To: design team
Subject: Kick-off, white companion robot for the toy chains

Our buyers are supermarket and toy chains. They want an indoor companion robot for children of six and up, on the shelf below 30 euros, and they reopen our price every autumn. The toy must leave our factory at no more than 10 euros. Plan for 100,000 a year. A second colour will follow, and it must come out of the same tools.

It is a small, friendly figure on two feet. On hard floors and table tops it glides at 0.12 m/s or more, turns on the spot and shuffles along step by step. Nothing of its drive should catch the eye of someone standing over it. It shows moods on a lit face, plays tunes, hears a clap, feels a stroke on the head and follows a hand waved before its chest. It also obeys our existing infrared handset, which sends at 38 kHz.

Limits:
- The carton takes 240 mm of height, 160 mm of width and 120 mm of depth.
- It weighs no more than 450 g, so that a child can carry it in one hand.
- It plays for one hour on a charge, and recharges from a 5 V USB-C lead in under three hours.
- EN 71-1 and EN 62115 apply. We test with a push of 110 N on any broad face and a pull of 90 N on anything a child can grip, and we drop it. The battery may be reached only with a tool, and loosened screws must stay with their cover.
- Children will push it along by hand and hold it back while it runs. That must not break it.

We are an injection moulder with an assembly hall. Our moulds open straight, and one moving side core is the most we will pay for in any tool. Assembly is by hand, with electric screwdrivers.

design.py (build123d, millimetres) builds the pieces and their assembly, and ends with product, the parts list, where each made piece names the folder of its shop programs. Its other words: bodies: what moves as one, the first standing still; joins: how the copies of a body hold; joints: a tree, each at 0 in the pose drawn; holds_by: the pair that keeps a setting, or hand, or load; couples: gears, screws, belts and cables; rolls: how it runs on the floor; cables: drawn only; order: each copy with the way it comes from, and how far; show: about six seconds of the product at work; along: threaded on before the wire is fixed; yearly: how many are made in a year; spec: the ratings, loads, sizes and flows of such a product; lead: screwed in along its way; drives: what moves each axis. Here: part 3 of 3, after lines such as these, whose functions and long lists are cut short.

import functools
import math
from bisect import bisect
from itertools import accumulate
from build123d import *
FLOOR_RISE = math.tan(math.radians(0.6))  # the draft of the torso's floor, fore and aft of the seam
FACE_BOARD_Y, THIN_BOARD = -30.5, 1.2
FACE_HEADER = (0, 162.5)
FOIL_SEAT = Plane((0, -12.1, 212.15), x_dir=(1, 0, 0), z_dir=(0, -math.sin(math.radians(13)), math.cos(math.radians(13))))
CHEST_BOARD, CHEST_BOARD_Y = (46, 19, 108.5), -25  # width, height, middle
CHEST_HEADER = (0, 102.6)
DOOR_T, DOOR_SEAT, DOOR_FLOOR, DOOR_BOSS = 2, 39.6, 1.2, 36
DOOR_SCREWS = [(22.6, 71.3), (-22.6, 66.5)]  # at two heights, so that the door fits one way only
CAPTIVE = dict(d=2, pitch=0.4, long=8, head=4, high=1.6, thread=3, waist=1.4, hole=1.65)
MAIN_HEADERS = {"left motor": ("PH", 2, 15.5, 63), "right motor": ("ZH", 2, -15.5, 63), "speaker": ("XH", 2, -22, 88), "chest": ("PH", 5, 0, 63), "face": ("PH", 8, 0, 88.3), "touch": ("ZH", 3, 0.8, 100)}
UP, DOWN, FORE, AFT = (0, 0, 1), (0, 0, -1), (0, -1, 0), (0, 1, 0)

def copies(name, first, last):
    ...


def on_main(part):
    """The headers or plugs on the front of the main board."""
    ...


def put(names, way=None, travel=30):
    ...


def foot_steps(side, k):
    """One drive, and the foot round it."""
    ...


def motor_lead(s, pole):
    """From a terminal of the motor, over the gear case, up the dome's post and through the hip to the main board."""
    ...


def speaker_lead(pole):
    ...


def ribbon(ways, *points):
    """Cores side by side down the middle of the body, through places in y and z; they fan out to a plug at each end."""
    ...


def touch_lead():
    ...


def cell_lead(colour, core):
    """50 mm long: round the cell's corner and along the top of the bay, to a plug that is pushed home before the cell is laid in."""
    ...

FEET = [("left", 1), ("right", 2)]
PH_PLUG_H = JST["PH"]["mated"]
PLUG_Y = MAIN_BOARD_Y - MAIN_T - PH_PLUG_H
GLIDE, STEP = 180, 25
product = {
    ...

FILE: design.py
    # Rails: USB 5 V, 0.25 A, from the charging socket to the charger. BAT, 3.7 V, 2 A at most, from the cell through its 3-way lead, a 1.5 A resettable fuse and the power switch
    #   to motor driver, amplifier, step-up converter and regulator; a 5.1 V Zener diode holds it down when the toy is pushed. The switch is the stop: it cuts the drives.
    #   5 V, 0.1 A, from the converter, which works down to 2 V, to face lamps and microphone. 3.3 V, 0.04 A, to controller, memory and chest, which work down to 2.5 V.
    # Left and right motor: the two bridges of the DRV8411; a red and a black core each. Each takes 0.2 A gliding, 0.27 A with its tyre spinning and 0.45 A at its rated torque,
    #   under a hand. The driver chops at 0.83 A, and the controller, which reads the current, stops a blocked wheel after a second.
    # In play: motors 0.4 A for 60% of the time, the converter 0.12 A, logic and speech 0.09 A; 0.45 A in the mean, or an hour on a charge.
    # Speaker: PAM8302 amplifier, two cores. Five groups of face LEDs, each with its transistor, and the microphone: controller pins, the 8-way face lead.
    # Infrared emitters and receiver: controller pins, the 5-way chest lead. Touch foil: a capacitive input of the controller, one core.
    # Each lead from the front shell or the feet to the main board has a loop, so that the rear shell comes 50 mm off before it is unplugged.
    "cables": [
        *(motor_lead(s, pole) for s in (1, -1) for pole in (1, -1)), speaker_lead(1), speaker_lead(-1), cell_lead("red", 0), cell_lead("black", 1), cell_lead("yellow", 2),
        *ribbon(8, (FACE_BOARD_Y + THIN_BOARD + PH_PLUG_H, FACE_HEADER[1] + 0.5), (-13, FACE_HEADER[1] + 2), (-3, 177), (12, 177), (20, 160), (14, 135), (1, 118), (2, 98),
                (PLUG_Y - 7, MAIN_HEADERS["face"][3] + 0.5), (PLUG_Y, MAIN_HEADERS["face"][3] - 0.5)),
        *ribbon(5, (CHEST_BOARD_Y + THIN_BOARD + PH_PLUG_H, CHEST_HEADER[1] + 0.5), (-10, CHEST_HEADER[1] - 0.5), (-8, 93), (-26, 81), (-30, 65), (-16, 57), (0, 60),
                (PLUG_Y - 7, MAIN_HEADERS["chest"][3]), (PLUG_Y, MAIN_HEADERS["chest"][3] - 0.5)),
        touch_lead()],
    # The leads have no steps: each comes with its plugs, and a motor's is threaded up its dome's post before the sole is screwed on. The main board's plugs
    #   go in while the front shell lies face down in a nest, with the legs screwed to it, and the rear shell and the crown pad lie beside it
    "order": [
        *(step for side, k in FEET for step in foot_steps(side, k)),
        {"group": "legs", "steps": [put("Hip-1"), put("@left foot", DOWN), put("@right foot", DOWN), put(copies("Hip screw", 1, 4), UP, 20), put("Hip flange-1", UP, 10), put(copies("Flange screw", 1, 4), UP, 12)]},
        {"group": "face board", "steps": [put("Face board-1"), put("Microphone-1", FORE, 8), put("Microphone boot-1", FORE, 8), put("Header 8 way-2", AFT, 8), put("Plug 8 way-2", AFT, 10)]},
        {"group": "chest board", "steps": [put("Chest board-1"), put(["Infrared emitter-1", "Infrared emitter-2", "Infrared receiver-1"], FORE, 12), put("Header 5 way-2", AFT, 8), put("Plug 5 way-2", AFT, 10)]},
        {"group": "main board", "steps": [
            put("Main board-1"), put(on_main("header"), FORE, 8), put(["Power switch-1", "Power switch lever-1"], AFT, 8), put(["Charging socket-1", "Header 3 way-1"], AFT, 8)]},
        {"group": "clamp", "steps": [put("Speaker clamp-1"), put("Speaker pad-1", AFT, 8)]},
        {"group": "back", "steps": [
            put("Rear shell-1"), put(copies("Door insert", 1, 2), AFT, 15), put(["Speaker-1", "Speaker cone-1"], FORE, 65), put("@clamp", FORE, 60), put(copies("Clamp screw", 1, 2), FORE, 65),
            put("@main board", FORE, 60), put(copies("Board screw", 1, 2), FORE, 50), put(on_main("plug"), FORE, 45)]},
        {"group": "crown", "steps": [put("Crown pad-1"), put("Touch foil-1", tuple(-FOIL_SEAT.z_dir), 15)]},
        # the door's screws are wound through their holes, in which they form a thread, until the waist lies there
        {"group": "door", "steps": [put("Battery door-1"), *({**put(f"Door screw-{k}", AFT, 15), "lead": CAPTIVE["pitch"], "at": (x, DOOR_SEAT, z)} for k, (x, z) in enumerate(DOOR_SCREWS, 1))]},
        put("Front shell-1"), put("Face rim-1", FORE, 40), put("Face panel-1", FORE, 40), put(copies("Face screw", 1, 4), AFT, 45),
        put("Face lens-1", AFT, 60), put("Light baffle-1", AFT, 60), put("@face board", AFT, 45), put(copies("Baffle screw", 1, 3), AFT, 45),
        put("Chest ports-1", AFT, 45), put("@chest board", AFT, 45), put(copies("Chest screw", 1, 2), AFT, 40),
        # legs and rear shell slide on along the draft of the floor
        put("@legs", (0, 1, -FLOOR_RISE), 110), put(copies("Waist screw", 1, 2), AFT, 60), put("@left arm", AFT), put("@right arm", AFT), put(copies("Ear tip", 1, 2), AFT, 20),
        put("@back", (0, 1, FLOOR_RISE), 70), put(copies("Shell screw", 1, 8), AFT, 75), put("@crown", UP, 30),
        put("Plug 3 way-1", AFT, 20), put("Cell pad-1", AFT, 20), put("Cell-1", AFT, 20), put("@door", AFT, 15)],
    "show": [
        {"light": True, "seconds": 0.5}, {"move": {"roll": GLIDE}, "seconds": 1.6},
        *({"move": {"roll": GLIDE + STEP * k}, "seconds": 0.4} for k in range(1, 5)), {"move": {"roll": 0}, "seconds": 2.5}],
    "spec": {"size": [145, None, 215], "grams": 380, "volts": 3.7, "watts": 1.8, "run_hours": 1, "use": "toy",
             "loads": [{"on": "Crown pad-1", "newtons": 110, "way": DOWN}, {"on": "Face panel-1", "newtons": 110, "way": AFT},  # the push and the pull of EN 71-1
                       {"on": "Battery door-1", "newtons": 110, "way": FORE}, {"on": "Ear tip-1", "newtons": 90, "way": DOWN}, {"on": "Arm peg half-1", "newtons": 90, "way": (1, 0, 0)}]},
}
